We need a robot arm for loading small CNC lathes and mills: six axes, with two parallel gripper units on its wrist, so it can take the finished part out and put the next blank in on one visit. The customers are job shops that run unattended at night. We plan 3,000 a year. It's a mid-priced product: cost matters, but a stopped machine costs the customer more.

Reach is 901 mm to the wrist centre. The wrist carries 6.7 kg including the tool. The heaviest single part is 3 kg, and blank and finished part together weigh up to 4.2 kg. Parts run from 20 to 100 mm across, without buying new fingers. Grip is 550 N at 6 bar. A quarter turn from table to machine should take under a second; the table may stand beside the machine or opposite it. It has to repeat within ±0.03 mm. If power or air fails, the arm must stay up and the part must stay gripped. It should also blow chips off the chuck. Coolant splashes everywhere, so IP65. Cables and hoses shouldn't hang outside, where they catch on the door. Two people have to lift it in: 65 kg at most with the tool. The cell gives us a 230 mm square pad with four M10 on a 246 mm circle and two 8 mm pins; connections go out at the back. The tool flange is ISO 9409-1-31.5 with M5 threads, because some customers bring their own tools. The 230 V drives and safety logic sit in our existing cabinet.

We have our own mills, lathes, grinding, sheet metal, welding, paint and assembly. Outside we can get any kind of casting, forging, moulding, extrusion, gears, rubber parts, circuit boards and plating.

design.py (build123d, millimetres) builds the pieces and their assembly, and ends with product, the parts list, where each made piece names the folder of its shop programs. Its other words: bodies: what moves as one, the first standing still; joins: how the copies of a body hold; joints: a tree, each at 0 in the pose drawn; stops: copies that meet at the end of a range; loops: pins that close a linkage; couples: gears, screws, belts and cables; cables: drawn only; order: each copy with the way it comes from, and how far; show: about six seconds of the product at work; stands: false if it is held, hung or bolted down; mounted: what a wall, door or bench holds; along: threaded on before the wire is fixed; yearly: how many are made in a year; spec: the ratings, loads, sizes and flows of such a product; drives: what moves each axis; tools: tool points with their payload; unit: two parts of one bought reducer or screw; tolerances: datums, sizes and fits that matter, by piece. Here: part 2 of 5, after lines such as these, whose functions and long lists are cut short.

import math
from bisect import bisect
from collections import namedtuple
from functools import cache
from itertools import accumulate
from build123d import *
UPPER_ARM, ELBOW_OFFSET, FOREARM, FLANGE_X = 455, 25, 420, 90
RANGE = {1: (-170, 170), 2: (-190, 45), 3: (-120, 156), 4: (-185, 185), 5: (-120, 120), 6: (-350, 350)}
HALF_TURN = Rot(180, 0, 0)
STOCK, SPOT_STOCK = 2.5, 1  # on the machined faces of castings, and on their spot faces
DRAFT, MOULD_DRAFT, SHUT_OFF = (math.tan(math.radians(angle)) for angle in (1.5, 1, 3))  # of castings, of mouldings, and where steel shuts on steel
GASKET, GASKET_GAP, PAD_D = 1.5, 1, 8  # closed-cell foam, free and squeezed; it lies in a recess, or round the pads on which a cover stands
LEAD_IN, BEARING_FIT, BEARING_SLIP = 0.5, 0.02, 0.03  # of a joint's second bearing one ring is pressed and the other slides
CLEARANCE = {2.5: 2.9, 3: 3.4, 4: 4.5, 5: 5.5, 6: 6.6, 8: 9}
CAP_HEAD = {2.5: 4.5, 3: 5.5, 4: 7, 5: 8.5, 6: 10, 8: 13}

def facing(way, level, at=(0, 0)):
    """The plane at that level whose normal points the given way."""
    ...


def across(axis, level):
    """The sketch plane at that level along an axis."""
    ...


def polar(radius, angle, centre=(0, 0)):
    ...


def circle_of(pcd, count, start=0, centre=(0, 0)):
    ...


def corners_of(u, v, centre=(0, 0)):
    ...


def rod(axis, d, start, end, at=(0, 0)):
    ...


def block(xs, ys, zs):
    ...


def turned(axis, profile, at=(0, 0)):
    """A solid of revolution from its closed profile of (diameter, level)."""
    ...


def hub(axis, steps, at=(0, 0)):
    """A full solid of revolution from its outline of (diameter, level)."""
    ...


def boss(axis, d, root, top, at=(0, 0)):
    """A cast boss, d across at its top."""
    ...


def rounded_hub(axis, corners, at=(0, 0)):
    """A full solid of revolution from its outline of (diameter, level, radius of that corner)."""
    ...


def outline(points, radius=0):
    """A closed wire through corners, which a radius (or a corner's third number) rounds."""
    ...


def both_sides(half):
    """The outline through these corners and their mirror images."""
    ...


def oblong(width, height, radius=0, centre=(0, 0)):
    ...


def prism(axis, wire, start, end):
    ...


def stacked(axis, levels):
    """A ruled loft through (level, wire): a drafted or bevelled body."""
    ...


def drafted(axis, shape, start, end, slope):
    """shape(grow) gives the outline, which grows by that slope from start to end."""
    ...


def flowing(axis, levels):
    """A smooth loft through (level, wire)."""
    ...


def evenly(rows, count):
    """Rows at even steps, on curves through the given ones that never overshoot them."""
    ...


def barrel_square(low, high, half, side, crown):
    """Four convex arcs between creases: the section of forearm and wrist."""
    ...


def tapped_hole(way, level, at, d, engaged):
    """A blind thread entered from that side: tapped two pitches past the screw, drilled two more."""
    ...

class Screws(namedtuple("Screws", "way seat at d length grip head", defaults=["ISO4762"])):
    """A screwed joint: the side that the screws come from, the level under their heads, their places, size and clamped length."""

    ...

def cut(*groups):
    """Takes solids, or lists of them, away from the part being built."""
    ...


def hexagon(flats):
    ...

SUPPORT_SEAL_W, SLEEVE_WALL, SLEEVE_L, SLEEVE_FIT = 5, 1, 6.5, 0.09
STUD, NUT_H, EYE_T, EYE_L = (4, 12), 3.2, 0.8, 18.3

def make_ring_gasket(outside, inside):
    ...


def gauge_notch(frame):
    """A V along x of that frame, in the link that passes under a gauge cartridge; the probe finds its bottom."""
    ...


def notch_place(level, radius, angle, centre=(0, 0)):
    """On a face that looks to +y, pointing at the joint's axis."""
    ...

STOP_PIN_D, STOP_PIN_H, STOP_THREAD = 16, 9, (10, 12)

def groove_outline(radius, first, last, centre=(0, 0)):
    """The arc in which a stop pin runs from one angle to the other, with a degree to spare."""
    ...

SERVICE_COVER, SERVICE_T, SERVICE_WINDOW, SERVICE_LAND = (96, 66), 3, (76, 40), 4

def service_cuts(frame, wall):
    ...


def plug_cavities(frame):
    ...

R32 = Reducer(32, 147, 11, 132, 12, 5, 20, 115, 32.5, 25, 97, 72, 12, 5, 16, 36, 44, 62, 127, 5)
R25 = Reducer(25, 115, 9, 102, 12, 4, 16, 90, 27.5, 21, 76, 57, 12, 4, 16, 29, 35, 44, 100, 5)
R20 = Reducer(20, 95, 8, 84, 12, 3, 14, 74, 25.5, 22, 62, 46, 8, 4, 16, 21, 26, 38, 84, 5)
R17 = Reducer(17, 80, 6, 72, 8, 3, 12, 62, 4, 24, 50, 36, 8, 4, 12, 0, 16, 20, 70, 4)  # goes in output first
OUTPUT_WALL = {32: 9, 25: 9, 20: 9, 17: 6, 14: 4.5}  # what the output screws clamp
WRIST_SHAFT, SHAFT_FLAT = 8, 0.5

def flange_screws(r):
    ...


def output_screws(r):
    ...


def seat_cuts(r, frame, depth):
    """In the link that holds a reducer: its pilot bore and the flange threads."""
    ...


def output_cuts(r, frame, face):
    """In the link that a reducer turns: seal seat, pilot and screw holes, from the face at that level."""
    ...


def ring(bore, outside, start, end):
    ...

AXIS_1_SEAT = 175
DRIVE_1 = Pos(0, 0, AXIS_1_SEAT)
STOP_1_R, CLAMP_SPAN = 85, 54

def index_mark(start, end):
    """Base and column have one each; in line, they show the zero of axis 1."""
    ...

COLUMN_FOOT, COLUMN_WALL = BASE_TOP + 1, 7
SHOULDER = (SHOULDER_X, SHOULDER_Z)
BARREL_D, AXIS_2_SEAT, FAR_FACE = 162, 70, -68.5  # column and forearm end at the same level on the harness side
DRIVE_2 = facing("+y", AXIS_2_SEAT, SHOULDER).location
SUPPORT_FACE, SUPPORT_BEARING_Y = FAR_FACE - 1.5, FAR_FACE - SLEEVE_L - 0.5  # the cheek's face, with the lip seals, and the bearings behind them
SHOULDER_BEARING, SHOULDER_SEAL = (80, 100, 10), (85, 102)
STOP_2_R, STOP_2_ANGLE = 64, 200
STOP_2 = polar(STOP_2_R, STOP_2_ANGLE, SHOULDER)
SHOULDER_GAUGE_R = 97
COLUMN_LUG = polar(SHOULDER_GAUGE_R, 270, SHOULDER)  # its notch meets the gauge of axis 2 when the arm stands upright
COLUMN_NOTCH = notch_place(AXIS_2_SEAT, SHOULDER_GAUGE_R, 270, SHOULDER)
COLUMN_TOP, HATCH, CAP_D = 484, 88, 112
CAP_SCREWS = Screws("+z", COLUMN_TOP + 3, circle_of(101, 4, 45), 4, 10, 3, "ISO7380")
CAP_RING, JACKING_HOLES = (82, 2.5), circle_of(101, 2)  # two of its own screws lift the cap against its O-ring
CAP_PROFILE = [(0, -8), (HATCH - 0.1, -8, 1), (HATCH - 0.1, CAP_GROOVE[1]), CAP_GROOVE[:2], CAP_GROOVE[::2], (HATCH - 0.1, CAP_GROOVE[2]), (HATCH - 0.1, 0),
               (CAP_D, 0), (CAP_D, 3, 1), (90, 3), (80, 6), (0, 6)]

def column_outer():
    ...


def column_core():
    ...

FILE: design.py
def trunnion_seats(bearing, seal):
    """The diameters under the wear sleeve, which is pressed, and under the bearing, which slides."""
    return seal[0] - 2 * SLEEVE_WALL + SLEEVE_FIT, bearing[0] - BEARING_SLIP


def trunnion_cut(bearing, seal, outside, at=(0, 0)):
    (seat, journal), step, end = trunnion_seats(bearing, seal), FAR_FACE - SLEEVE_L, SUPPORT_BEARING_Y - bearing[2]
    return turned("y", [(outside, FAR_FACE), (seat, FAR_FACE), (seat, step, 0.3), (journal, step), (journal, end, LEAD_IN), (20, end), (20, end - 5), (outside, end - 5)], at)


def make_column():
    seat = AXIS_1_SEAT + output_screws(R32).seat
    with BuildPart() as column:
        add(column_outer())
        cut(column_core())
        cut(rod("z", 210, COLUMN_FOOT - 5, COLUMN_FOOT), rod("z", 120, COLUMN_TOP, COLUMN_TOP + 5), rod("y", 170, AXIS_2_SEAT, AXIS_2_SEAT + 5, SHOULDER))
        cut(output_cuts(R32, DRIVE_1, COLUMN_FOOT - AXIS_1_SEAT), rod("z", R32.collar - 4, COLUMN_FOOT, seat + 1), rod("z", R32.out_pcd + 12, seat, seat + 4))
        cut(prism("z", groove_outline(STOP_1_R, 180 + RANGE[1][0], 180 + RANGE[1][1]), COLUMN_FOOT, COLUMN_FOOT + STOP_PIN_H), index_mark(COLUMN_FOOT, COLUMN_FOOT + 3))
        cut(seat_cuts(R32, DRIVE_2, 18), rod("y", 18, AXIS_2_SEAT, AXIS_2_SEAT + 5, COLUMN_LUG), gauge_notch(COLUMN_NOTCH))
        cut(trunnion_cut(SHOULDER_BEARING, SHOULDER_SEAL, 170, SHOULDER), tapped_hole("-y", FAR_FACE, STOP_2, *STOP_THREAD))
        cut(hub("z", [(HATCH, COLUMN_TOP - 10), (HATCH, COLUMN_TOP - 1), (HATCH + 2, COLUMN_TOP)]), CAP_SCREWS.threads())
    return column.part


def make_column_cap():
    with BuildPart() as cap:
        add(turned("z", CAP_PROFILE))
        with Locations((0, 0, 3)):
            with Locations(CAP_SCREWS.at):
                Hole(CLEARANCE[CAP_SCREWS.d] / 2, 3)
            with Locations(JACKING_HOLES):
                Hole(CAP_SCREWS.d / 2, 3)
    return cap.part


# ---------------------------------------------------------------- upper arm: a fork with a cover on each cheek
ELBOW = (UPPER_ARM, 0)
SHOULDER_R, ELBOW_R, WAIST_R = 86, 66, 1200
CHEEK_IN, CHEEK_FLOOR, CHEEK_OUT, CHEEK_WALL = 72, 80, 110, 6
CHEEK_RIBS, RIB_T = (200, 295, 365), 6
ELBOW_BOSS_D, ELBOW_BOSS_Y = 127, 60
AXIS_3_SEAT = 58
ARM_DRIVE_2, ARM_DRIVE_3 = facing("+y", AXIS_2_SEAT).location, facing("+y", AXIS_3_SEAT, ELBOW).location
ARM_OUTPUTS = [(R32, ARM_DRIVE_2, 17), (R25, ARM_DRIVE_3, 14)]  # with the depth of the recess for the reducer's flange
TRUNK, TRUNK_END = [(126, 28), (160, 60), (204, 55), (282, 22)], SUPPORT_FACE  # the box between the cheeks
CHEEK_SCREWS = Screws("-y", -82, [(163, 47), (163, -47), (240, 27), (240, -27)], 8, 25, 12)  # the support cheek is bolted on
CHEEK_DOWELS, CHEEK_DOWEL, DOWEL_PILOT = [(137, 0), (271, 0)], (8, 20), 7.5  # reamed through both castings, once the cheek has centred itself on its trunnions and is bolted
ELBOW_BEARING, ELBOW_SEAL = (60, 78, 10), (65, 80)
SUPPORTS = [(SHOULDER_BEARING, SHOULDER_SEAL, (0, 0)), (ELBOW_BEARING, ELBOW_SEAL, ELBOW)]
STOP_3_R, STOP_3_ANGLE, STOP_FLOOR = 52, 90, FAR_FACE - STOP_PIN_H - 0.5
STOP_3 = polar(STOP_3_R, STOP_3_ANGLE)
ELBOW_GAUGE_R, ELBOW_GAUGE_ANGLE, MASTERING_3 = 75, -46, 75  # axis 3 is set at this angle
ARM_GAUGES, GAUGE_EARS, EAR_T = [polar(ELBOW_GAUGE_R, ELBOW_GAUGE_ANGLE, ELBOW), polar(SHOULDER_GAUGE_R, 180)], (66, 73), 12
COVER_FACE, COVER_TOP, COVER_BEVEL, COVER_WALL, COVER_INSET = CHEEK_OUT + GASKET_GAP, 129, 15, 6, 8.5
COVER_BOSS_D, COVER_WELL = 10.5, 19.6  # under and over each screw
COVER_SCREWS = Screws("+y", 116, [(s, side * z) for s, z in ((UPPER_ARM - 53, 57.5), (265, 57.5), (124, 62), polar(SHOULDER_R - COVER_INSET, 125)) for side in (1, -1)], 4, 12, 116 - CHEEK_OUT)
CLAMPS, CLAMP_Y, CLAMP_WINDOW, CLAMP_RISE = (95, 340), -84, (15, 38), 19  # harness clamps in the support cheek
CLAMP_SCREWS = Screws("-y", CLAMP_Y - 4, [(s, side * CLAMP_SPAN / 2) for s in CLAMPS for side in (-1, 1)], 4, 10, 4)
EARTH_SCREW = Screws("-y", CLAMP_Y - EYE_T, [(66, 46)], 4, 6, EYE_T)  # earths the upper arm, which carries the harness but no motor


def cheek_outline(inset):
    big, small = SHOULDER_R - inset, ELBOW_R - inset
    knee = math.sqrt((SHOULDER_R + WAIST_R) ** 2 - (ELBOW_R + WAIST_R) ** 2)
    lean = math.degrees(math.atan2(knee, ELBOW_R + WAIST_R))
    flare = [polar(big, 90 - lean), polar(WAIST_R + inset, 270 - lean / 2, (knee, ELBOW_R + WAIST_R)), (knee, small)]
    under = [(s, -z) for s, z in flare[::-1]]
    return Wire([Edge.make_three_point_arc(*flare), Edge.make_line((knee, small), (UPPER_ARM, small)),
                 Edge.make_three_point_arc((UPPER_ARM, small), (UPPER_ARM + small, 0), (UPPER_ARM, -small)), Edge.make_line((UPPER_ARM, -small), under[0]),
                 Edge.make_three_point_arc(*under), Edge.make_three_point_arc(under[-1], (-big, 0), flare[0])])


def trunk_outline(inset):
    top = [(s + inset * along, z - inset * down) for (s, z), (along, down) in zip(TRUNK, ((1, 0.45), (0.35, 1), (-0.25, 1), (-1, 0.7)))]
    return outline(top + [(s, -z) for s, z in top[::-1]], 18 - inset)


def cheek_body(side):
    return stacked("y", [(side * y, cheek_outline(inset)) for y, inset in ((CHEEK_IN, 4), (CHEEK_IN + 3, 1), (CHEEK_OUT + STOCK, 0))])


def cheek_room(side, hubs, rib_top):
    """The hollow of a cheek on that side, open toward its cover; ribs and the given hubs stand on its floor."""
    top = CHEEK_OUT + STOCK
    with BuildPart() as room:
        add(stacked("y", [(side * y, cheek_outline(inset)) for y, inset in ((CHEEK_FLOOR, CHEEK_WALL + 5), (CHEEK_FLOOR + 3, CHEEK_WALL + 2), (top, CHEEK_WALL + 1))]))
        cut(hubs, [hub("y", [(COVER_BOSS_D + 1.6, side * CHEEK_IN), (COVER_BOSS_D, side * (top + 2))], at) for at in COVER_SCREWS.at])
        rib = both_sides([(RIB_T / 2, side * rib_top), (RIB_T / 2 + 1, side * CHEEK_IN)])
        cut([prism("z", Pos(s, 0) * rib, -80, 80) for s in CHEEK_RIBS])
    return room.part


def gauge_ears():
    """As (place, lowest level, angle): one at the elbow, one at the shoulder."""
    return [(at, low, math.degrees(math.atan2(at[1], at[0] - centre))) for at, low, centre in zip(ARM_GAUGES, GAUGE_EARS, (UPPER_ARM, 0))]


@cache
def arm_outer():
    with BuildPart() as outer:
        add(cheek_body(1))
        add(hub("y", [(ELBOW_BOSS_D - 1, ELBOW_BOSS_Y - STOCK), (ELBOW_BOSS_D, CHEEK_IN + 4)], ELBOW))
        add(stacked("y", [(TRUNK_END - STOCK, trunk_outline(3)), (CHEEK_IN + 1, trunk_outline(0))]))
        for at, low, angle in gauge_ears():
            add([boss("y", 21, low + EAR_T + STOCK, low, at), boss("y", 25, low + EAR_T + 2, low + 0.5, polar(-6, angle, at))])
        cut(hub("y", [(R32.od - 1, CHEEK_IN - 1), (R32.od - 2, 84.5), (R32.seal - 5, 84.5), (R32.seal - 6, 90.5), (R32.out_d - 5, 90.5), (R32.out_d - 6, 92.5)]))
        cut(hub("y", [(R25.od - 1, ELBOW_BOSS_Y - 4), (R25.od - 2, 69.5), (R25.seal - 5, 69.5), (R25.seal - 6, 74.5), (R25.out_d - 5, 74.5), (R25.out_d - 6, 76.5)], ELBOW))
    return outer.part


@cache
def arm_room():
    return cheek_room(1, [hub("y", [(2 * SHOULDER_R - 4, CHEEK_IN), (2 * SHOULDER_R - 6, 94), (134, 100), (96, 106.5)]),
                          hub("y", [(2 * ELBOW_R - 4, CHEEK_IN), (2 * ELBOW_R - 6, 81.5), (106, 85), (76, 90.5)], ELBOW)], 104)


@cache
def arm_core():
    end = TRUNK_END - STOCK
    with BuildPart() as core:
        add(stacked("y", [(end - 30, trunk_outline(CHEEK_WALL + 4)), (CHEEK_IN - 4, trunk_outline(CHEEK_WALL)), (CHEEK_IN, trunk_outline(CHEEK_WALL + 4))]))
        cut([hub("y", [(20, end - 31), (19, end + 24), (3, end + 36)], at) for at in CHEEK_SCREWS.at + CHEEK_DOWELS])
    return core.part


def cover_threads(side):
    return [tapped_hole("+y" if side > 0 else "-y", side * CHEEK_OUT, at, COVER_SCREWS.d, COVER_SCREWS.length - COVER_SCREWS.grip) for at in COVER_SCREWS.at]


def make_upper_arm():
    with BuildPart() as arm:
        add(arm_outer())
        cut(arm_room(), arm_core())
        cut(block((-120, 560), (CHEEK_OUT, CHEEK_OUT + 5), (-100, 100)), block((100, 300), (TRUNK_END - 5, TRUNK_END), (-80, 80)), rod("y", 134, ELBOW_BOSS_Y - 5, ELBOW_BOSS_Y, ELBOW))
        for r, frame, face in ARM_OUTPUTS:
            seat = output_screws(r).seat
            cut(frame * rod("z", r.od + 3, 0, face), output_cuts(r, frame, face), frame * rod("z", 1.7 * r.out_pcd, seat, seat + 4))
        cut(cover_threads(1), CHEEK_SCREWS.threads(), [rod("y", CHEEK_DOWEL[0], TRUNK_END, TRUNK_END + 9, at) for at in CHEEK_DOWELS])
        for at, low, _ in gauge_ears():
            cut(rod("y", 14, low + EAR_T, low + EAR_T + 4, at), rod("y", 6, low, low + EAR_T, at))
    return arm.part


@cache
def support_cheek_outer():
    with BuildPart() as outer:
        add(cheek_body(-1))
        add(boss("y", 152, -CHEEK_IN - 2, SUPPORT_FACE + STOCK))
        add(hub("y", [(ELBOW_BOSS_D - 0.5, SUPPORT_FACE + STOCK), (ELBOW_BOSS_D, -CHEEK_IN - 4)], ELBOW))
        add(stacked("y", [(-CHEEK_IN - 1, trunk_outline(1)), (TRUNK_END + STOCK, trunk_outline(3))]))
    return outer.part


@cache
def support_cheek_room():
    hubs = [hub("y", [(2 * rim - 4, -CHEEK_IN), (2 * rim - 6, STOP_FLOOR - 5), (seal + 16, STOP_FLOOR - 5.5), (seal + 8, SUPPORT_BEARING_Y - width - 4)], at)
            for rim, ((_, _, width), (_, seal), at) in zip((SHOULDER_R, ELBOW_R), SUPPORTS)]
    return cheek_room(-1, [*hubs, *[boss("y", 22, -CHEEK_IN, CHEEK_SCREWS.seat - STOCK, at) for at in CHEEK_SCREWS.at],
                           *[boss("y", 14, -CHEEK_IN, CLAMP_Y - STOCK, at) for at in CLAMP_SCREWS.at + EARTH_SCREW.at], *[boss("y", 18, -CHEEK_IN, -84, at) for at in CHEEK_DOWELS]], 90)


def support_grooves():
    """Stop grooves of axes 2 and 3."""
    return [groove_outline(STOP_2_R, STOP_2_ANGLE + RANGE[2][0], STOP_2_ANGLE + RANGE[2][1]), groove_outline(STOP_3_R, STOP_3_ANGLE - RANGE[3][1], STOP_3_ANGLE - RANGE[3][0], ELBOW)]


def make_support_cheek():
    with BuildPart() as cheek:
        add(support_cheek_outer())
        cut(support_cheek_room())
        cut(block((-120, 560), (-CHEEK_OUT - 5, -CHEEK_OUT), (-100, 100)), block((110, 300), (TRUNK_END, TRUNK_END + 5), (-80, 80)))
        for (_, outside, width), (_, seal), at in SUPPORTS:
            step, floor = SUPPORT_FACE - SUPPORT_SEAL_W, SUPPORT_BEARING_Y - width
            cut(hub("y", [(160, SUPPORT_FACE + 5), (160, SUPPORT_FACE), (seal, SUPPORT_FACE, LEAD_IN), (seal, step), (outside - BEARING_FIT, step, LEAD_IN), (outside - BEARING_FIT, floor),
                          (outside - 8, floor), (outside - 8, floor - 6)], at))
        cut([prism("y", groove, SUPPORT_FACE, STOP_FLOOR) for groove in support_grooves()])
        cut(cover_threads(-1), CHEEK_SCREWS.holes(), CHEEK_SCREWS.counterbores(4, 18), [rod("y", CHEEK_DOWEL[0], TRUNK_END - 15, TRUNK_END, at) for at in CHEEK_DOWELS])
        cut([rod("y", 18, CLAMP_Y - 4, CLAMP_Y, at) for at in CLAMP_SCREWS.at + EARTH_SCREW.at], CLAMP_SCREWS.threads(), EARTH_SCREW.threads())
    return cheek.part


Cradle = namedtuple("Cradle", "foot span hole width floor top wall radius")


def cradle_outer(c):
    """z = 0 is its seat, and the leads lie along x."""
    (length, width, thick), half = c.foot, c.width / 2
    outside = half + c.wall
    side = [(width / 2, 0), (width / 2 - MOULD_DRAFT * thick, thick), (outside + MOULD_DRAFT * c.top, thick, 0.6), (outside, c.top, 0.6),
            (half + MOULD_DRAFT * (c.top - c.floor), c.top, 0.6), (half, c.floor, c.radius)]
    with BuildPart() as outer:
        add(prism("x", both_sides(side), -length, length))
        add(drafted("z", lambda grow: oblong(length - 2 * grow, width + 4 - 2 * grow, 4), 0, c.top, SHUT_OFF), mode=Mode.INTERSECT)
    return outer.part


def make_cradle(c):
    """A tie runs under its floor and over the leads; the tie is left out"""
    half, roof = c.width / 2, c.floor - c.wall
    with BuildPart() as cradle:
        add(cradle_outer(c))
        cut(prism("x", both_sides([(half + MOULD_DRAFT * c.top, 0), (half + MOULD_DRAFT * (c.top - roof), roof, 1.5)]), -c.foot[0], c.foot[0]))
        cut([rod("z", c.hole, 0, c.foot[2], (0, side * c.span / 2)) for side in (1, -1)])
    return cradle.part


HARNESS_CRADLE = Cradle((12, 66, CLAMP_SCREWS.grip), CLAMP_SPAN, CLEARANCE[CLAMP_SCREWS.d], CLAMP_WINDOW[1], CLAMP_RISE - CLAMP_WINDOW[0] / 2, CLAMP_RISE + CLAMP_WINDOW[0] / 2, 3, 2)


def make_harness_clamp():
    return make_cradle(HARNESS_CRADLE)


@cache
def arm_cover_outer():
    with BuildPart() as outer:
        add(stacked("y", [(y, cheek_outline(inset)) for y, inset in ((COVER_FACE - STOCK, -0.2), (114.5, 0), (COVER_TOP - 2.5, COVER_BEVEL), (COVER_TOP, 36))]))
        cut([boss("y", COVER_WELL, COVER_TOP, COVER_SCREWS.seat + SPOT_STOCK, at) for at in COVER_SCREWS.at])
    return outer.part


@cache
def arm_cover_room():
    low = COVER_FACE - STOCK
    with BuildPart() as room:
        add(stacked("y", [(y, cheek_outline(inset)) for y, inset in ((low, CHEEK_WALL - 0.5), (113, CHEEK_WALL), (COVER_TOP - 2.5 - COVER_WALL, COVER_BEVEL + 2), (COVER_TOP - COVER_WALL, 38))]))
        cut([boss("y", COVER_WELL + 8, COVER_TOP, low - 2, at) for at in COVER_SCREWS.at])
    return room.part


def make_arm_cover():
    with BuildPart() as cover:
        add(arm_cover_outer())
        cut(arm_cover_room(), block((-120, 560), (100, COVER_FACE), (-100, 100)))
        add([rod("y", PAD_D, CHEEK_OUT, COVER_FACE, at) for at in COVER_SCREWS.at])
        cut(COVER_SCREWS.holes(), COVER_SCREWS.counterbores(SPOT_STOCK + 1, COVER_WELL))
    return cover.part


def make_arm_gasket():
    with BuildPart() as gasket:
        add(prism("z", cheek_outline(0.5), 0, GASKET))
        with BuildPart(mode=Mode.SUBTRACT):
            add(prism("z", cheek_outline(CHEEK_WALL), 0, GASKET))
            cut([rod("z", COVER_BOSS_D + 1.5, 0, GASKET, at) for at in COVER_SCREWS.at])
        cut([rod("z", PAD_D + 0.2, 0, GASKET, at) for at in COVER_SCREWS.at])
    return gasket.part


# ---------------------------------------------------------------- forearm
SEAM_X, SEAM_D, FORE_WALL = 209, 112, 6
FORE_BACK = -68
FORE_ROWS = [(-70, 6, 16, 49.5, 0.5, 6), (-63, -17, 39, 51, 1.5, 8), (-50, -37, 58, 52, 2.5, 8), (-28, -55, 73, 53, 3, 7), (0, -61, 79, 53, 3, 7), (28, -55, 80, 53, 3.5, 8),
             (48, -42, 78, 52.5, 4, 9), (64, -31, 77, 52, 5, 9.5), (86, -24, 75, 52, 6, 10), (130, -22, 72.5, 52, 6, 10),
             (SEAM_X + STOCK, -21, 71, 52, 6, 10)]  # x, low, high, half width, bulge of side and crown
FORE_CONE = [(SEAM_D + 31, 180), (SEAM_D - 3, SEAM_X + STOCK + 0.5)]  # runs the creases out into the round seam
AXIS_4 = (0, ELBOW_OFFSET)
AXIS_4_SEAT = 196
DRIVE_3, DRIVE_4 = facing("+y", AXIS_3_SEAT).location, facing("+x", AXIS_4_SEAT, AXIS_4).location
FORE_GAUGE, FORE_GAUGE_Y, FORE_LUG_Y = (96, ELBOW_OFFSET), 60, 64  # the gauge of axis 4, and the lug with the notch of axis 3
FORE_LUG = polar(ELBOW_GAUGE_R, ELBOW_GAUGE_ANGLE + MASTERING_3)
FORE_NOTCH = notch_place(FORE_LUG_Y, ELBOW_GAUGE_R, ELBOW_GAUGE_ANGLE + MASTERING_3)
FORE_SERVICE, FORE_SERVICE_WALL = facing("-y", -59, (112, ELBOW_OFFSET)).location, 13


def fore_loft(rows):
    return Solid.make_loft([across("x", x) * barrel_square(*rest) for x, *rest in evenly(rows, 22)])


@cache
def forearm_outer():
    side, far, end = AXIS_3_SEAT + STOCK, FAR_FACE - STOCK, SUPPORT_BEARING_Y - ELBOW_BEARING[2] - STOCK
    with BuildPart() as outer:
        add(fore_loft(FORE_ROWS))
        cut(prism("z", outline([(FORE_BACK + 60 * DRAFT, 60), (FORE_BACK, 0), (FORE_BACK + 60 * DRAFT, -60), (-80, -60), (-80, 60)]), -60, 80))
        cut(turned("x", [*FORE_CONE, (200, FORE_CONE[1][1]), (200, FORE_CONE[0][1])], AXIS_4))
        add(hub("y", [(ELBOW_SEAL[0] + 3, end), (ELBOW_SEAL[0] + 4, far), (R25.od, far), (R25.od + 2, -40), (R25.od + 2, 40), (R25.od, side)]))
        add([boss("y", 14, 50, FORE_GAUGE_Y + STOCK, FORE_GAUGE), boss("y", 10, 50, FORE_LUG_Y + STOCK, FORE_LUG), boss("y", 20, -48, far, STOP_3)])
        add(FORE_SERVICE * stacked("z", [(level, oblong(SERVICE_COVER[0] + grow, SERVICE_COVER[1] + grow, 9)) for level, grow in ((-9, 3), (STOCK, 2))]))
    return outer.part


@cache
def forearm_core():
    rows = [(-61, 0, 22, 44, 1, 3), (-56, -16, 37, 45, 1.5, 5), (-45, -34, 55, 46, 2.5, 6),
            *[(x, low + FORE_WALL, high - FORE_WALL, half - FORE_WALL, side + 0.5, crown + 0.5) for x, low, high, half, side, crown in FORE_ROWS[3:-1]],
            (AXIS_4_SEAT - 13, -15, 65, 46, 6.5, 10.5)]
    bore, passage, mouth = R25.body - 2 * STOCK, ELBOW_BEARING[0] - 10, R20.od - 2
    with BuildPart() as core:
        add(fore_loft(rows))
        add(hub("y", [(R25.od - 14, FAR_FACE + 6.5, 2), (R25.od - 10, -30)]))  # lets the harness pass the end of motor 3
        cut(rod("y", R25.od - 1, 45, 70), rod("y", 21, FAR_FACE, FAR_FACE + 22, STOP_3))
        add(hub("y", [(bore, 40), (bore, AXIS_3_SEAT + STOCK), (bore - 3, 85)]))
        add(hub("y", [(passage - 3, -110), (passage, -88), (passage, FAR_FACE + 3), (passage + 10, FAR_FACE + 8)]))
        add(hub("x", [(R20.body - 2 * STOCK, 170), (R20.body - 2 * STOCK, AXIS_4_SEAT + STOCK), (mouth, AXIS_4_SEAT + STOCK), (mouth, SEAM_X + 28)], AXIS_4))
    return core.part


def make_forearm():
    with BuildPart() as forearm:
        add(forearm_outer())
        cut(forearm_core())
        cut(rod("x", 130, SEAM_X, SEAM_X + 5, AXIS_4), rod("x", R20.od + 3, AXIS_4_SEAT, SEAM_X, AXIS_4), seat_cuts(R20, DRIVE_4, 15))
        cut(rod("y", R25.od + 4, AXIS_3_SEAT, AXIS_3_SEAT + 5), seat_cuts(R25, DRIVE_3, 15))
        cut(trunnion_cut(ELBOW_BEARING, ELBOW_SEAL, 128), tapped_hole("-y", FAR_FACE, STOP_3, *STOP_THREAD))
        cut(rod("y", 18, FORE_GAUGE_Y, FORE_GAUGE_Y + 5, FORE_GAUGE), rod("y", 6, 48, FORE_GAUGE_Y, FORE_GAUGE))
        cut(rod("y", 18, FORE_LUG_Y, FORE_LUG_Y + 5, FORE_LUG), gauge_notch(FORE_NOTCH))
        cut(FORE_SERVICE * prism("z", oblong(SERVICE_COVER[0] + 3, SERVICE_COVER[1] + 3, 9), 0, 5), service_cuts(FORE_SERVICE, FORE_SERVICE_WALL))
        cut(block((SEAM_X - 4, SEAM_X), (55, 60), (ELBOW_OFFSET - 1, ELBOW_OFFSET + 1)))  # index mark of axis 4
    return forearm.part


# ---------------------------------------------------------------- wrist: a fork, with a belt under each cover
WRIST_END = SEAM_X + 1 - FOREARM
WRIST_DRIVE_4 = facing("+x", AXIS_4_SEAT - FOREARM).location
WRIST_HALF, WRIST_R, WRIST_CROWN, NOSE_CROWN = 58, 46, 8, 1.5
SCOOP, SHOULDER_FLARE = (57, 46), [(44, 13), (49, 6), (55, 2), (62, 0.5)]  # half width behind the covers, in the middle and at the edges; the blend up to the joint face
SLOT_HALF, SLOT_END, SLOT_WALL, SLOT_R = 38, -84, 6, 7.2
POCKET_Y, POCKET_WALL, SIDE_END = 48, 4.5, -143
WRIST_COVER_FACE, WRIST_COVER_TOP, WRIST_COVER_BEVEL, WRIST_COVER_WALL = WRIST_HALF + GASKET_GAP, 76, 8, 2.8
DRIVE_5 = facing("-y", POCKET_Y + R17.thick).location
WRIST_SEAL, WRIST_SEAL_Y, WRIST_BEARING_Y = (ELBOW_BEARING[0], 72, 4), -39, -43.5
LEDGE_X, LEDGE_Y = -46, ELBOW_BEARING[2] - WRIST_BEARING_Y  # the far pocket's floor rises round the bearing
BELT_PITCH, BELT_TEETH, PULLEY_TEETH, BELT_W, BELT_Y = 5, 61, 16, 9, 60.5
BELT_CENTRES = (BELT_TEETH - PULLEY_TEETH) * BELT_PITCH / 2
BELT_ANGLE = 170
MOTOR_AT = polar(BELT_CENTRES, BELT_ANGLE)  # motor 5; motor 6 is half a turn about the forearm from it
MOTOR_SIDE, MOTOR_L, MOTOR_PILOT, MOTOR_PLATE_T = 38, 86, 30, 3
MOTOR_SCREWS = Screws("+z", MOTOR_PLATE_T, circle_of(46, 2, 45), 4, 8, MOTOR_PLATE_T)
PLATE_SLOTS, PLATE_THREAD = [(-12, -27), (14, -27), (25, -6)], 9
PLATE_SCREWS = Screws("+y", POCKET_Y + MOTOR_PLATE_T, [(MOTOR_AT[0] + x, MOTOR_AT[1] + z) for x, z in PLATE_SLOTS], 4, 10, MOTOR_PLATE_T)
COVER_POSTS, POST_D = [(-72, 35.5), (-72, -35.5), (-137.3, 0)], 11
WELL_WALL = 2  # round the far cover's screw wells, one of which the belt of axis 6 passes
POST_CORES = (10, 10, 8)  # depths in the smooth cover, whose bevel passes over the rear post
NEAR_COVER_SCREWS = Screws("-y", SLOT_HALF, COVER_POSTS, 4, 25, WRIST_HALF - SLOT_HALF)  # from inside the fork and the housing: the drive-side cover is smooth
FAR_COVER_SCREWS = Screws("-y", -63.5, COVER_POSTS, 5, 16, 63.5 - WRIST_HALF)
PANEL_AT, PANEL, PANEL_FRAME, PANEL_TOP, PANEL_FLOOR = (-177, 0), 41, 50, 62, 57
PORTS = [(x, z) for z in (5.5, -5.5) for x in (11, 0, -11)]  # steady air; gripper 1, open and close; nozzle; gripper 2, open and close
PANEL_T, PORT_SIZE = 6, (7, 1)
PANEL_SCREWS = Screws("+y", PANEL_FLOOR + 3, corners_of(5.5, 15, PANEL_AT), 3, 8, 3, "ISO7380")
VALVE_AT = (-174, 22)  # above the harness
VALVE_SCREWS = Screws("-y", -PANEL_TOP - 4, corners_of(20, 20, VALVE_AT), 3, 10, 4)
VALVE_BODY, VALVE_DEPTH, VALVE_W, VALVE_PITCH, MANIFOLD_T = (28, 24), 78, 7.4, 8.3, 11
VALVE_OUTLETS = [(x, row * VALVE_PITCH) for x, row in ((8, -1), (-3, -1), (-10, -1), (-3, 1), (-3, 0), (-10, 0))]  # on its inner end, one for each port of the panel
SENSOR_GLAND, SILENCER = (-8, 0), (9, 0)
PANEL_WINDOW, VALVE_WINDOW, WINDOW_LAND = (29, 17), (VALVE_BODY[0] + 3, VALVE_BODY[1] + 3), 3.8
FRAMES = [(1, PANEL_AT), (-1, VALVE_AT)]
SOCKETS, SOCKET_Y, SOCKET_SEAT = [(-158, 34), (-158, -34)], 56, 22.5
SOCKET_PAD, SOCKET_THREAD = [(36, 44, 0), (35, 48.5, 0), (24.5, 51, 3.5), (23, SOCKET_Y + SPOT_STOCK, 2.5)], (14, 1)
WRIST_GAUGE_R, WRIST_GAUGE_ANGLE, WRIST_GAUGE_Y = 52.5, -33.5, 46
WRIST_GAUGE, GAUGE_BOSS_D, GAUGE_SEAT = polar(WRIST_GAUGE_R, WRIST_GAUGE_ANGLE), 15, 11
WRIST_SERVICE, WRIST_ROOF, ROOF_LEDGE = facing("+z", 51, (-146, 0)).location, 45, (22, 42)  # the ledges keep the cover's threads blind
ACCESS_D, ACCESS_PLUG, PLUG_FIT = 54, (58, 4.5), 0.05  # the way to the output screws of axis 4, and the flush plug that shuts it
# A lug at the slot's end carries a buffer
LUG_FACE, BUFFER_AT, BUFFER, BUFFER_STUD = 45, (92, 3), (7, 4.5), (3, 4)
LUG_FRAME = Rot(0, RANGE[5][1] + 0.5, 0) * facing("+z", -LUG_FACE, (BUFFER_AT[0], -BUFFER_AT[1])).location
BUFFER_SEATS = [LUG_FRAME, HALF_TURN * LUG_FRAME]
LUG, TWIN_LUG = [(-49, -103, -29.5, 21), (-63.5, -95, -26, 3)], [(49, -97, -9, 15), (62, -94, -4, 10)]  # at root and top: z, rear, and both sides
VENT_AT, VENT_BOSS_D, VENT_Z, VENT_THREAD = (-96, -12), 11, -63.5, (5, 5)  # the sealed arm breathes through the lug
HOSE_BORE, HOSE_RISE, HOSE_FOOT, HOSE_SPAN, CLAMP_PAD = 12, 24, (10, 33, 4), 26, 4.5  # two clamps hold the tool's hoses and leads, with a coil between them
HOSE_SCREWS = Screws("+z", HOSE_FOOT[2], [(0, side * HOSE_SPAN / 2) for side in (1, -1)], 3, 8, HOSE_FOOT[2])
COVER_CLAMP = facing("-y", -WRIST_COVER_TOP - CLAMP_PAD, (-118, 17)).location


def side_outline(inset):
    """The outline of a wrist cover: round about axis 5, bowed at the rear."""
    half, rear, r = WRIST_R - 0.5 - inset, SIDE_END + inset, max(11 - inset, 2)
    bow = 200 - inset
    corner = (rear + bow - math.sqrt((bow - r) ** 2 - (half - r) ** 2), half - r)
    angle = math.degrees(math.atan2(corner[1], corner[0] - rear - bow))
    upper = [polar(r, 90, corner), polar(r, (90 + angle) / 2, corner), polar(r, angle, corner)]
    lower = [(x, -z) for x, z in upper[::-1]]
    return Wire([Edge.make_three_point_arc((0, -half), (half, 0), (0, half)), Edge.make_line((0, half), upper[0]), Edge.make_three_point_arc(*upper),
                 Edge.make_three_point_arc(upper[-1], (rear, 0), lower[0]), Edge.make_three_point_arc(*lower), Edge.make_line(lower[-1], (0, -half))])


def wrist_section(y):
    """Seen along axis 5: the crown of back and belly fades out round the nose."""
    fullness, end = 1 - (y / WRIST_HALF) ** 2, WRIST_END - STOCK
    half, nose = WRIST_R + WRIST_CROWN * fullness, WRIST_R + NOSE_CROWN * fullness
    reach, turns = half ** 2 / nose, [math.pi * k / 12 for k in range(13)]
    points = [Vector(nose - reach + reach * math.sin(t), half * math.cos(t)) for t in turns]
    sides = Wire.make_polygon([points[-1], (end, -half), (end, half), points[0]], close=False)
    return Wire([Edge.make_spline(points, [Vector(reach, 0), Vector(-reach, 0)], parameters=turns, scale=False), *sides.edges()])


def wrist_scoop(side):
    """Behind the covers the sides fall back into the forearm's section; the shoulder and the sockets' pads rise out of them."""
    middle, edge = (side * y for y in SCOOP)
    back = Wire.make_polygon([(edge, 55), (side * 70, 55), (side * 70, -55), (edge, -55)], close=False)
    with BuildPart() as scoop:
        add(prism("x", Wire([Edge.make_three_point_arc((edge, -55), (middle, 0), (edge, 55)), *back.edges()]), WRIST_END - 5, SIDE_END + 20))
        cut(flowing("y", [(side * y, side_outline(-grow)) for y, grow in SHOULDER_FLARE]))
        if side > 0:
            cut([rounded_hub("y", SOCKET_PAD, at) for at in SOCKETS])
    return scoop.part


def gauge_boss_outline(inset):
    """It grows out of the cheek's nose."""
    half, tip = GAUGE_BOSS_D / 2 - inset, WRIST_GAUGE_R + GAUGE_BOSS_D / 2 - inset
    side = [(36 - inset, 26, 0), (WRIST_R - 0.5 - inset, half + 2.5, 12), (tip, half - 0.5, half - 1.5)]
    return Rot(0, 0, WRIST_GAUGE_ANGLE) * outline(side + [(x, -z, r) for x, z, r in side[::-1]])


def post_outline(at, d):
    """A cover screw's post, tied to the nearest wall."""
    return oblong(d, d + 10, d / 2 - 0.1, (at[0], at[1] + math.copysign(5, at[1]))) if at[1] else Pos(at) * Wire.make_circle(d / 2)


def stop_lugs():
    front = SLOT_END + STOCK + 3
    return [stacked("z", [(z, outline([(front, left), (front, right), (rear, right), (rear, left)], 2)) for z, rear, left, right in lug]) for lug in (LUG, TWIN_LUG)]

@cache
def wrist_outer():
    top, gauge = WRIST_HALF + STOCK, WRIST_GAUGE_Y + SPOT_STOCK
    with BuildPart() as outer:
        add(flowing("y", [(top * k / 3, wrist_section(top * k / 3)) for k in range(-3, 4)]))
        cut(wrist_scoop(1), wrist_scoop(-1))
        cut(turned("x", [(SEAM_D - 5, WRIST_END - STOCK - 0.1), (SEAM_D + 32, WRIST_END + 14), (200, WRIST_END + 14), (200, WRIST_END - STOCK - 0.1)]))
        add(flowing("y", [(y, oblong(PANEL_FRAME + grow, PANEL_FRAME + grow, 7 + grow / 2, PANEL_AT)) for y, grow in ((50, 8), (55, 2.8), (60, 0.6), (PANEL_TOP + STOCK, -0.4))]))
        add(stacked("y", [(-y, oblong(PANEL_FRAME + grow, PANEL_FRAME + grow, 7 + grow / 2, VALVE_AT)) for y, grow in ((46, 2), (PANEL_TOP + STOCK, 0))]))
        add(stacked("y", [(y, gauge_boss_outline(inset)) for y, inset in ((SLOT_HALF - STOCK, -0.5), (gauge - 1, 0), (gauge, 0.8))]))
        for side in (1, -1):
            with BuildPart(mode=Mode.SUBTRACT):
                add(stacked("y", [(side * (POCKET_Y + STOCK), side_outline(POCKET_WALL + 0.4)), (side * (top + 1), side_outline(POCKET_WALL))]))
                cut([drafted("y", lambda grow: post_outline(at, POST_D + 2 * grow), side * (top + 2), side * 45, DRAFT) for at in COVER_POSTS])
                if side < 0:
                    cut(prism("z", outline([(LEDGE_X - 0.3, -45), (LEDGE_X, -LEDGE_Y), (60, -LEDGE_Y), (60, -45)]), -50, 50))
        with BuildPart():
            add([*stop_lugs(), boss("z", VENT_BOSS_D, -50, VENT_Z - SPOT_STOCK, VENT_AT)])
            cut([seat * block((-30, 30), (-40, 40), (0, 30)) for seat in BUFFER_SEATS])
        cut(wrist_slot(STOCK))
    return outer.part


def slot_outline(stock=0):
    half, end = SLOT_HALF - stock, SLOT_END + stock
    return outline([(80, half, 0), (end, half), (end, -half), (80, -half, 0)], SLOT_R - stock)


def wrist_slot(stock=0):
    return prism("z", slot_outline(stock), -80, 80)


@cache
def wrist_room():
    seat, wall = AXIS_4_SEAT - FOREARM + output_screws(R20).seat, SLOT_END - SLOT_WALL
    with BuildPart() as room:
        add(prism("x", barrel_square(-44, 44, 39.5, 0.5, 4), SIDE_END - 5, wall))
        add(prism("x", barrel_square(-43, 43, 43.5, 4.5, 5.5), seat + STOCK, SIDE_END - 3))
        cut(block((WRIST_END, SLOT_END), (-50, 50), (WRIST_ROOF, 60)), [block((WRIST_END, SLOT_END), (side * ROOF_LEDGE[0], side * 50), (ROOF_LEDGE[1], 60)) for side in (1, -1)])
        cut(rod("y", POST_D - 1, SLOT_HALF, POCKET_Y, COVER_POSTS[2]))
        add([rod("x", ACCESS_D, wall - 1, SLOT_END + STOCK + 1), rod("x", R20.collar - 9, WRIST_END - 25, seat + 5)])
    return room.part


def pocket_floor(side=1):
    wall, islands = side_outline(POCKET_WALL + 0.6), [post_outline(at, POST_D + 1.6) for at in COVER_POSTS] + [oblong(120, 120, 0, (LEDGE_X - 1 + 60, 0))] * (side < 0)
    floor = Face(wall).cut(*map(Face, islands)).face()
    corners = [v for v in floor.vertices() if wall.distance_to(v) + min(island.distance_to(v) for island in islands) < 0.001]
    return floor.fillet_2d(3.5, corners).outer_wire()


def wrist_window(size, centre, grow=0):
    return oblong(size[0] + 2 * grow, size[1] + 2 * grow, 4.2 + grow, centre)


def make_window_gasket(size):
    return make_ring_gasket(wrist_window(size, (0, 0), WINDOW_LAND - 0.2), wrist_window(size, (0, 0), 0.2))


def make_wrist_housing():
    seat = AXIS_4_SEAT - FOREARM + output_screws(R20).seat
    bearing, (_, seal, seal_w) = ELBOW_BEARING[1] + BEARING_SLIP, WRIST_SEAL
    with BuildPart() as wrist:
        add(wrist_outer())
        cut(wrist_room(), wrist_slot())
        cut(rod("x", 130, WRIST_END - 5, WRIST_END), output_cuts(R20, WRIST_DRIVE_4, WRIST_END + FOREARM - AXIS_4_SEAT))
        cut(rod("x", R20.collar - 4, WRIST_END, seat + 1), rod("x", R20.out_pcd + 10, seat, seat + 4))
        for turn, (side, middle) in zip((Location(), HALF_TURN), FRAMES):
            cut(turn * block((SIDE_END - 4, 50), (WRIST_HALF, WRIST_HALF + 5), (-55, 55)), turn * prism("y", pocket_floor(side), POCKET_Y, POCKET_Y + STOCK))
            cut(prism("y", oblong(PANEL_FRAME + 6, PANEL_FRAME + 6, 0, middle), side * PANEL_TOP, side * (PANEL_TOP + 5)))
            cut(turn * prism("y", oblong(MOTOR_SIDE + 3, MOTOR_SIDE + 2, 3.5, MOTOR_AT), 36, POCKET_Y), [turn * tapped_hole("+y", POCKET_Y, at, 4, PLATE_THREAD) for at in PLATE_SCREWS.at])
        cut(hub("y", [(R17.body, SLOT_HALF - 1), (R17.body, POCKET_Y - LEAD_IN), (R17.body + 2 * LEAD_IN, POCKET_Y)]), [DRIVE_5 * hole for hole in flange_screws(R17).threads()])
        cut(hub("y", [(seal - 4, 1 - SLOT_HALF), (seal - 4, WRIST_SEAL_Y), (seal, WRIST_SEAL_Y), (seal, WRIST_SEAL_Y - seal_w, LEAD_IN), (bearing, WRIST_SEAL_Y - seal_w),
                      (bearing, LEAD_IN - LEDGE_Y), (bearing + 2 * LEAD_IN, -LEDGE_Y)]))
        cut(NEAR_COVER_SCREWS.holes(), FAR_COVER_SCREWS.threads(), rod("y", 4.2, -WRIST_HALF, -SLOT_HALF, COVER_POSTS[2]))  # the key reaches the rear screw through its twin's hole
        cut(prism("y", oblong(PANEL + 0.6, PANEL + 0.6, 4.3, PANEL_AT), PANEL_FLOOR, PANEL_TOP), PANEL_SCREWS.threads(), VALVE_SCREWS.threads())
        for (side, middle), size, face in zip(FRAMES, (PANEL_WINDOW, VALVE_WINDOW), (PANEL_FLOOR, PANEL_TOP)):
            cut(prism("y", wrist_window(size, middle), side * 44, side * face), prism("y", wrist_window(size, middle, WINDOW_LAND), side * (face - GASKET_GAP), side * face))
        cut(WRIST_SERVICE * prism("z", oblong(SERVICE_COVER[0] + 1, SERVICE_COVER[1] + 1, 8.5), 0, 5), service_cuts(WRIST_SERVICE, 8))
        cut(hub("x", [(ACCESS_PLUG[0], SLOT_END - ACCESS_PLUG[1]), (ACCESS_PLUG[0], SLOT_END + STOCK)]), [place * tapped_hole("+z", 0, (0, 0), *BUFFER_STUD) for place in BUFFER_SEATS])
        cut(rod("z", VENT_BOSS_D + 1, VENT_Z - 5, VENT_Z, VENT_AT), tapped_hole("-z", VENT_Z, VENT_AT, *VENT_THREAD), rod("z", 4.2, VENT_Z, -45, VENT_AT))
        cut(block((WRIST_END, WRIST_END + 3), (55, 60), (-1, 1)))  # faces the forearm's index mark
        cut([rod("y", SOCKET_SEAT, SOCKET_Y, PANEL_TOP + 1, at) for at in SOCKETS], [rod("y", SOCKET_THREAD[0], 42, SOCKET_Y, at) for at in SOCKETS])
        cut(rod("y", GAUGE_SEAT, WRIST_GAUGE_Y, WRIST_HALF + 1, WRIST_GAUGE), rod("y", 6, SLOT_HALF - 1, WRIST_GAUGE_Y, WRIST_GAUGE))
    return wrist.part


def clamp_pad(inset, top):
    """It stands out of the far cover, with a hollow behind it."""
    length, width, _ = HOSE_FOOT
    return HALF_TURN * COVER_CLAMP * stacked("z", [(level, oblong(length + grow - 2 * inset, width + grow - 2 * inset, 5 - inset)) for level, grow in ((-CLAMP_PAD - 5, 5.4), (top, 4))])


def edges_at(part, y):
    return part.edges().filter_by(lambda edge: abs(edge.bounding_box().min.Y - y) + edge.bounding_box().size.Y < 0.01)


@cache
def wrist_cover_outer(smooth):
    rows = ((WRIST_COVER_FACE, -0.1), (62.5, 0.1), (WRIST_COVER_TOP - 1.5, WRIST_COVER_BEVEL), (WRIST_COVER_TOP, 23))
    with BuildPart() as outer:
        add(stacked("y", [(y, side_outline(inset)) for y, inset in rows]))
        for (y, _), radius in zip(rows[1:], (6, 2.5)):
            fillet(edges_at(outer, y), radius)
        if not smooth:
            add(clamp_pad(0, 0))
            cut([stacked("y", [(y, screw_well(at, grow)) for y, grow in ((-FAR_COVER_SCREWS.seat, 0), (WRIST_COVER_TOP + 1, 0.7))]) for at in COVER_POSTS])
    return outer.part


def screw_well(at, grow):
    """Open toward the cover's nearest edge."""
    d, (x, z) = CAP_HEAD[FAR_COVER_SCREWS.d] + 1.5 + 2 * grow, at
    return oblong(d, d + 16, d / 2 - 0.1, (x, z + math.copysign(8, z))) if z else oblong(d + 16, d, d / 2 - 0.1, (x - 8, z))


@cache
def wrist_cover_room(smooth):
    rim, wall, roof = POCKET_WALL - 0.5, WRIST_COVER_WALL, WRIST_COVER_TOP - WRIST_COVER_WALL
    with BuildPart() as room:
        add(stacked("y", [(y, side_outline(inset)) for y, inset in ((WRIST_COVER_FACE, rim), (63.5, rim + 0.3), (roof - 1.4, WRIST_COVER_BEVEL + 1.5), (roof, 24))]))
        fillet(edges_at(room, roof - 1.4), 1.5)
        if smooth:
            cut([drafted("y", lambda grow: post_outline(at, PAD_D + 0.6 + 2 * grow), WRIST_HALF, WRIST_COVER_TOP, DRAFT) for at in COVER_POSTS])
        else:
            add(clamp_pad(wall, -wall))
            cut([HALF_TURN * COVER_CLAMP * drafted("z", lambda grow: oblong(HOSE_FOOT[0] + 2, 7 + 2 * grow, 3, at), -8, 0, DRAFT) for at in HOSE_SCREWS.at])
            cut([stacked("y", [(y, screw_well(at, grow)) for y, grow in ((WRIST_COVER_FACE, WELL_WALL - 0.7), (WRIST_COVER_TOP + 1, WELL_WALL + 0.5))]) for at in COVER_POSTS])
    return room.part


def make_wrist_cover(smooth, cut_holes=True):
    with BuildPart() as cover:
        add(wrist_cover_outer(smooth))
        cut(wrist_cover_room(smooth))
        add([rod("y", PAD_D, WRIST_HALF, WRIST_COVER_FACE, at) for at in COVER_POSTS])
        if smooth:
            cut([hub("y", [(3.2, WRIST_HALF), (2.6, WRIST_HALF + depth)], at) for at, depth in zip(COVER_POSTS, POST_CORES)])  # cored for the threads
        if cut_holes and smooth:
            cut(NEAR_COVER_SCREWS.threads())
        elif cut_holes:
            cut([HALF_TURN * hole for hole in FAR_COVER_SCREWS.holes()], [HALF_TURN * COVER_CLAMP * hole for hole in HOSE_SCREWS.threads()])
    return cover.part


def make_wrist_gasket():
    with BuildPart() as gasket:  # it passes outside the pads, which take liquid sealant
        add(make_ring_gasket(side_outline(0.1), side_outline(POCKET_WALL)))
        cut([rod("z", PAD_D + 0.1, 0, GASKET, at) for at in COVER_POSTS])
    return gasket.part


def make_harness_grommet():
    """Grips the harness where it leaves the tube of axis 4"""
    with BuildPart() as grommet:
        add(turned("z", [(17, 0.5, 1), (R20.collar - 3, 0.5, 1), (R20.collar - 3, OUTPUT_WALL[20]), (17, OUTPUT_WALL[20], 1.5)]))
    return grommet.part


ACCESS_PROFILE = [(0, -2.5), (ACCESS_PLUG[0] - 8, -2.5), (ACCESS_PLUG[0] - 8, -ACCESS_PLUG[1]), (ACCESS_PLUG[0] + PLUG_FIT, -ACCESS_PLUG[1], LEAD_IN), (ACCESS_PLUG[0] + PLUG_FIT, 0), (0, 0)]


def make_access_plug():
    """Pressed in with sealant; it is driven out from behind, through the service window."""
    with BuildPart() as plug:
        add(turned("z", ACCESS_PROFILE))
    return plug.part


def make_vent():
    d, length = VENT_THREAD
    with BuildPart() as vent:  # a membrane under its cap lets air through and keeps water out
        add(hub("z", [(d, -length, 0.5), (d, 0), (8.5, 0), (8.5, 4.5, 0.8)]))
        cut(rod("z", 2, -length, 1.6), rod("x", 1, -5, 5, (0, 1)), prism("z", hexagon(3), 2.5, 4.5))
    return vent.part


def make_buffer():
    with BuildPart() as buffer:
        add(hub("z", [(BUFFER_STUD[0], -BUFFER_STUD[1], 0.4), (BUFFER_STUD[0], 0), (BUFFER[0], 0), (BUFFER[0], BUFFER[1], 0.5)]))
    return buffer.part


HOSE_CRADLE = Cradle(HOSE_FOOT, HOSE_SPAN, CLEARANCE[HOSE_SCREWS.d], HOSE_BORE, HOSE_RISE - HOSE_BORE / 2, HOSE_RISE + HOSE_BORE / 2, 2.5, 4)


def make_hose_clamp():
    return make_cradle(HOSE_CRADLE)


PANEL_BOSS, CAP_LEVEL = (34, 21), 7


def make_port_panel():
    with BuildPart() as panel:
        with BuildSketch():
            RectangleRounded(PANEL, PANEL, 4)
        extrude(amount=3)
        with BuildSketch():
            RectangleRounded(*PANEL_BOSS, 6)
        extrude(amount=PANEL_T)
        with Locations((0, 0, PANEL_T)):
            with Locations(PORTS):
                Hole(PORT_SIZE[0] / 2)  # M7 air ports
            with Locations([(x - PANEL_AT[0], z) for x, z in PANEL_SCREWS.at]):
                Hole(CLEARANCE[3] / 2)
    return panel.part


def make_signal_socket():
    with BuildPart() as socket:  # M12 socket, under its screw cap
        add(prism("z", hexagon(16), 0, 4))
        add(hub("z", [(10, -13), (10, -8), (SOCKET_THREAD[0], -8, 0.6), (SOCKET_THREAD[0], 0), (14.5, 0), (14.5, CAP_LEVEL), (12, CAP_LEVEL), (12, CAP_LEVEL + 5.5)]))
    return socket.part


def make_socket_cap():
    with BuildPart() as cap:
        add(hub("z", [(15, CAP_LEVEL), (15, CAP_LEVEL + 9, 1)]))
        cut(block((-0.6, 0.6), (-5.5, 5.5), (CAP_LEVEL + 7.5, CAP_LEVEL + 9)), rod("z", 12, CAP_LEVEL, CAP_LEVEL + 6.5))
    return cap.part


def make_valve_island():
    """z = 0 is the wrist's face; the valves stand inside"""
    with BuildPart() as island:
        add(prism("z", oblong(PANEL_FRAME - 1, PANEL_FRAME - 1, 6), 0, 4))
        front, half = VALVE_BODY[0] / 2, VALVE_BODY[1] / 2
        add(block((front - MANIFOLD_T, front), (-half, half), (-VALVE_DEPTH, 0)))
        add([block((-front, front - MANIFOLD_T), (y - VALVE_W / 2, y + VALVE_W / 2), (-VALVE_DEPTH, -2)) for y in (-VALVE_PITCH, 0, VALVE_PITCH)])
        add([hub("z", [(11, 4), (11, 9, 1)], SENSOR_GLAND), hub("z", [(8, 4), (8, 10, 1.5)], SILENCER)])
        cut([rod("z", CLEARANCE[3], 0, 4, (x - VALVE_AT[0], z - VALVE_AT[1])) for x, z in VALVE_SCREWS.at])
    return island.part


# ---------------------------------------------------------------- wrist drives
SERVO_SOCKET = facing("-x", -MOTOR_SIDE / 2, (0, -60)).location * Rot(0, 0, 180)  # flush with the case, so that the motor passes its window


def make_servo_stator():
    """z = 0 is the flange; the shaft points to +z."""
    with BuildPart() as case:
        add(prism("z", oblong(MOTOR_SIDE, MOTOR_SIDE, 3), -48, 0))
        add(rod("z", MOTOR_PILOT - 0.02, 0, 2.5))
        cut(rod("z", 21, -44, -8), rod("z", WRIST_SHAFT + 0.4, -48, 3), MOTOR_SCREWS.threads(through=7))
    return case.part


def make_servo_brake():
    with BuildPart() as brake:
        add(prism("z", oblong(MOTOR_SIDE, MOTOR_SIDE, 3), -70, -48))
        cut(rod("z", 27, -54, -50), rod("z", WRIST_SHAFT + 0.4, -70, -48), plug_cavities(SERVO_SOCKET))
    return brake.part


def make_servo_resolver():
    with BuildPart() as resolver:
        add(prism("z", oblong(MOTOR_SIDE, MOTOR_SIDE, 12), -MOTOR_L, -70))
        cut(rod("z", 17, -83, -70))
    return resolver.part


def make_servo_rotor():
    d, tip = WRIST_SHAFT - 0.02, BELT_Y + BELT_W + 0.5 - POCKET_Y
    with BuildPart() as rotor:
        add(hub("z", [(16, -81), (16, -72), (d, -72), (d, -53.5), (26, -53.5), (26, -50.5), (d, -50.5), (d, -42), (20, -42), (20, -10), (d, -10), (d, tip, 0.4)]))
        cut(block((WRIST_SHAFT / 2 - SHAFT_FLAT, WRIST_SHAFT), (-4, 4), (tip - 11, tip)))
    return rotor.part


def make_motor_plate():
    with BuildPart() as plate:
        with BuildSketch():
            add(Face(outline([(-20.5, 20.5), (22, 20.5), (32, 4), (32, -14), (22, -33), (-18.5, -33), (-18.5, -14), (-20.5, -4)], 3)))
            Circle(MOTOR_PILOT / 2 + 0.1, mode=Mode.SUBTRACT)
            with Locations([(x, -y) for x, y in MOTOR_SCREWS.at]):
                Circle(CLEARANCE[4] / 2, mode=Mode.SUBTRACT)
            with Locations(PLATE_SLOTS):
                SlotCenterToCenter(2, CLEARANCE[4], mode=Mode.SUBTRACT)  # the motor slides to tension its belt
        extrude(amount=MOTOR_PLATE_T)
    return plate.part


PULLEY_D = PULLEY_TEETH * BELT_PITCH / math.pi - 1.14  # HTD 5M
PULLEY_GROOVE, PULLEY_DEPTH, PULLEY_W, PULLEY_RIM = 3.2, 2.2, BELT_W + 0.5, 1.5
PULLEY_PROFILE = [(WRIST_SHAFT, -PULLEY_RIM), (PULLEY_D + 4, -PULLEY_RIM), (PULLEY_D + 4, 0, 0.3), (PULLEY_D, 0), (PULLEY_D, PULLEY_W, 0.3), (WRIST_SHAFT, PULLEY_W)]
PULLEY_SCREW_Z = 4.25


def make_pulley():
    with BuildPart() as pulley:  # one flange: the two pulleys of a belt face opposite ways
        add(turned("z", PULLEY_PROFILE))
        with BuildSketch():
            with PolarLocations(PULLEY_D / 2 - PULLEY_DEPTH + PULLEY_GROOVE, PULLEY_TEETH):
                SlotOverall(2 * PULLEY_GROOVE, PULLEY_GROOVE)
        extrude(amount=PULLEY_W, mode=Mode.SUBTRACT)
        cut(rod("x", 3, 0, PULLEY_D / 2, (0, PULLEY_SCREW_Z)))
    return pulley.part


def make_belt():
    with BuildPart() as belt:  # its teeth lie in the pulleys' grooves, and are left out
        with BuildSketch():
            with Locations((BELT_CENTRES / 2, 0)):
                SlotCenterToCenter(BELT_CENTRES, PULLEY_D + 3.4)
                SlotCenterToCenter(BELT_CENTRES, PULLEY_D + 0.04, mode=Mode.SUBTRACT)
        extrude(amount=BELT_W)
    return belt.part


MITRE_MODULE, MITRE_TEETH, MITRE_FACE, MITRE_BACK, MITRE_SCREW_Z = 1.25, 20, 5, 22, 18.5


def make_mitre_gear():
    """The apex of the cones is the origin."""
    radius = MITRE_MODULE * MITRE_TEETH / 2
    cone = radius * math.sqrt(2)
    inner, base = 1 - MITRE_FACE / cone, cone * math.cos(math.radians(20))
    involute = lambda r: math.tan(math.acos(min(base / r, 1))) - math.acos(min(base / r, 1))
    flank = []
    for height in (-1.5, -0.8, -0.4, 0, 0.5, 0.95):
        r = cone + height * MITRE_MODULE
        angle = (math.pi * MITRE_MODULE / 2 - 0.12) / (2 * cone) + involute(cone) - involute(r)
        flank.append((r * math.cos(angle) - cone, r * math.sin(angle)))
    heel = [Vector(radius + h / math.sqrt(2), w, radius - h / math.sqrt(2)) for h, w in flank + [(h, -w) for h, w in flank[::-1]]]
    tooth = Solid.make_loft([Wire.make_polygon([p * f for p in heel]) for f in (inner + 0.01, 0.99)], ruled=True)
    drop = 1.25 * MITRE_MODULE / math.sqrt(2)
    root = (2 * (radius - drop), radius + drop)
    with BuildPart() as gear:
        add(turned("z", [(WRIST_SHAFT, 11), (root[0] * inner - 2.4, 11), (root[0] * inner, root[1] * inner), root, (18, root[1] + 1.5), (18, MITRE_BACK), (WRIST_SHAFT, MITRE_BACK)]))
        add([Rot(0, 0, 360 * k / MITRE_TEETH) * tooth for k in range(MITRE_TEETH)])
        cut(rod("x", 3, 0, 10, (0, MITRE_SCREW_Z)))
    return gear.part


HEAD_HALF = 37
HUB_PILOT, SHAFT_BEARING, HUB_END = 44, (10, 19, 5), LEDGE_Y + 2
HUB_BEARINGS = (24, HUB_END - SHAFT_BEARING[2])
HUB_SCREWS = Screws("+z", 47, circle_of(51.5, 6, 30), 3, 16, 47 - HEAD_HALF)
HUB_SEAT, HUB_SLIP, HUB_JOURNAL = SHAFT_BEARING[1] - BEARING_FIT / 2, SHAFT_BEARING[1] + BEARING_FIT, ELBOW_BEARING[0] + BEARING_FIT
HUB_TRACK = WRIST_SEAL[0] - BEARING_SLIP  # the bearing passes over the seal's track
HUB_PROFILE = [(HUB_SLIP, 24, 0.3), (HUB_PILOT - 0.02, 24, LEAD_IN), (HUB_PILOT - 0.02, HEAD_HALF), (HUB_TRACK, HEAD_HALF, LEAD_IN), (HUB_TRACK, -WRIST_BEARING_Y - 1), (HUB_JOURNAL, -WRIST_BEARING_Y),
               (HUB_JOURNAL, LEDGE_Y), (64, LEDGE_Y), (64, HUB_END, 0.3), (HUB_SEAT, HUB_END, 0.3), (HUB_SEAT, HUB_BEARINGS[1]), (16, HUB_BEARINGS[1]), (16, 29), (HUB_SLIP, 29)]
CLIP_GROOVE = (8, HUB_END, HUB_END + 1.1)
BEVEL_SHAFT_PROFILE = [(0, 11), (WRIST_SHAFT - 0.02, 11, 0.4), (WRIST_SHAFT - 0.02, MITRE_BACK), (12, MITRE_BACK), (12, 24), (10.01, 24),
                       (10.01, 29), (9.98, 30), (9.98, CLIP_GROOVE[1]), CLIP_GROOVE[:2], CLIP_GROOVE[::2], (9.5, CLIP_GROOVE[2]),
                       (9.5, BELT_Y - PULLEY_RIM, 0.3), (WRIST_SHAFT - 0.02, BELT_Y - PULLEY_RIM), (WRIST_SHAFT - 0.02, BELT_Y + PULLEY_W, 0.4), (0, BELT_Y + PULLEY_W)]
BEVEL_FLATS = [(15, 21.5), (61, 69)]
FAR_PIVOT = facing("-y", 0).location  # z runs out along axis 5 toward the harness side


def make_bevel_hub():
    """The far journal of the swing head; the shaft that drives axis 6 runs inside it."""
    with BuildPart() as bevel_hub:
        add(turned("z", HUB_PROFILE))
        cut(HUB_SCREWS.holes(), HUB_SCREWS.counterbores(HUB_END - HUB_SCREWS.seat, 6))
    return bevel_hub.part


def make_bevel_shaft():
    with BuildPart() as shaft:
        add(turned("z", BEVEL_SHAFT_PROFILE))
        cut([block((WRIST_SHAFT / 2 - SHAFT_FLAT, WRIST_SHAFT), (-4, 4), span) for span in BEVEL_FLATS])
    return shaft.part


def make_e_clip():
    with BuildPart() as clip:
        add(ring(8, 16, 0, 1))
        cut(block((0, 9), (-3.4, 3.4), (0, 1)), block((7.2, 9), (-8, 8), (0, 1)))
    return clip.part


# ---------------------------------------------------------------- swing head and flange
HEAD_BORE, HEAD_FACE, NOSE_D, NOSE_END = 78, 60, 75, 79
HEAD_ROWS = [(0, 45.5, 45.5), (13, 44.8, 44.5), (24, 43.3, 42), (31, 41.5, 39), (35, 39, 35), (HEAD_HALF - 0.4, 36, 30)]  # y, radius about axis 5, half height at the face
DRIVE_6 = facing("+x", HEAD_FACE).location
HEAD_PINS = [(30, 32), (30, -32)]
HEAD_NOTCH = notch_place(HEAD_HALF, WRIST_GAUGE_R, WRIST_GAUGE_ANGLE)
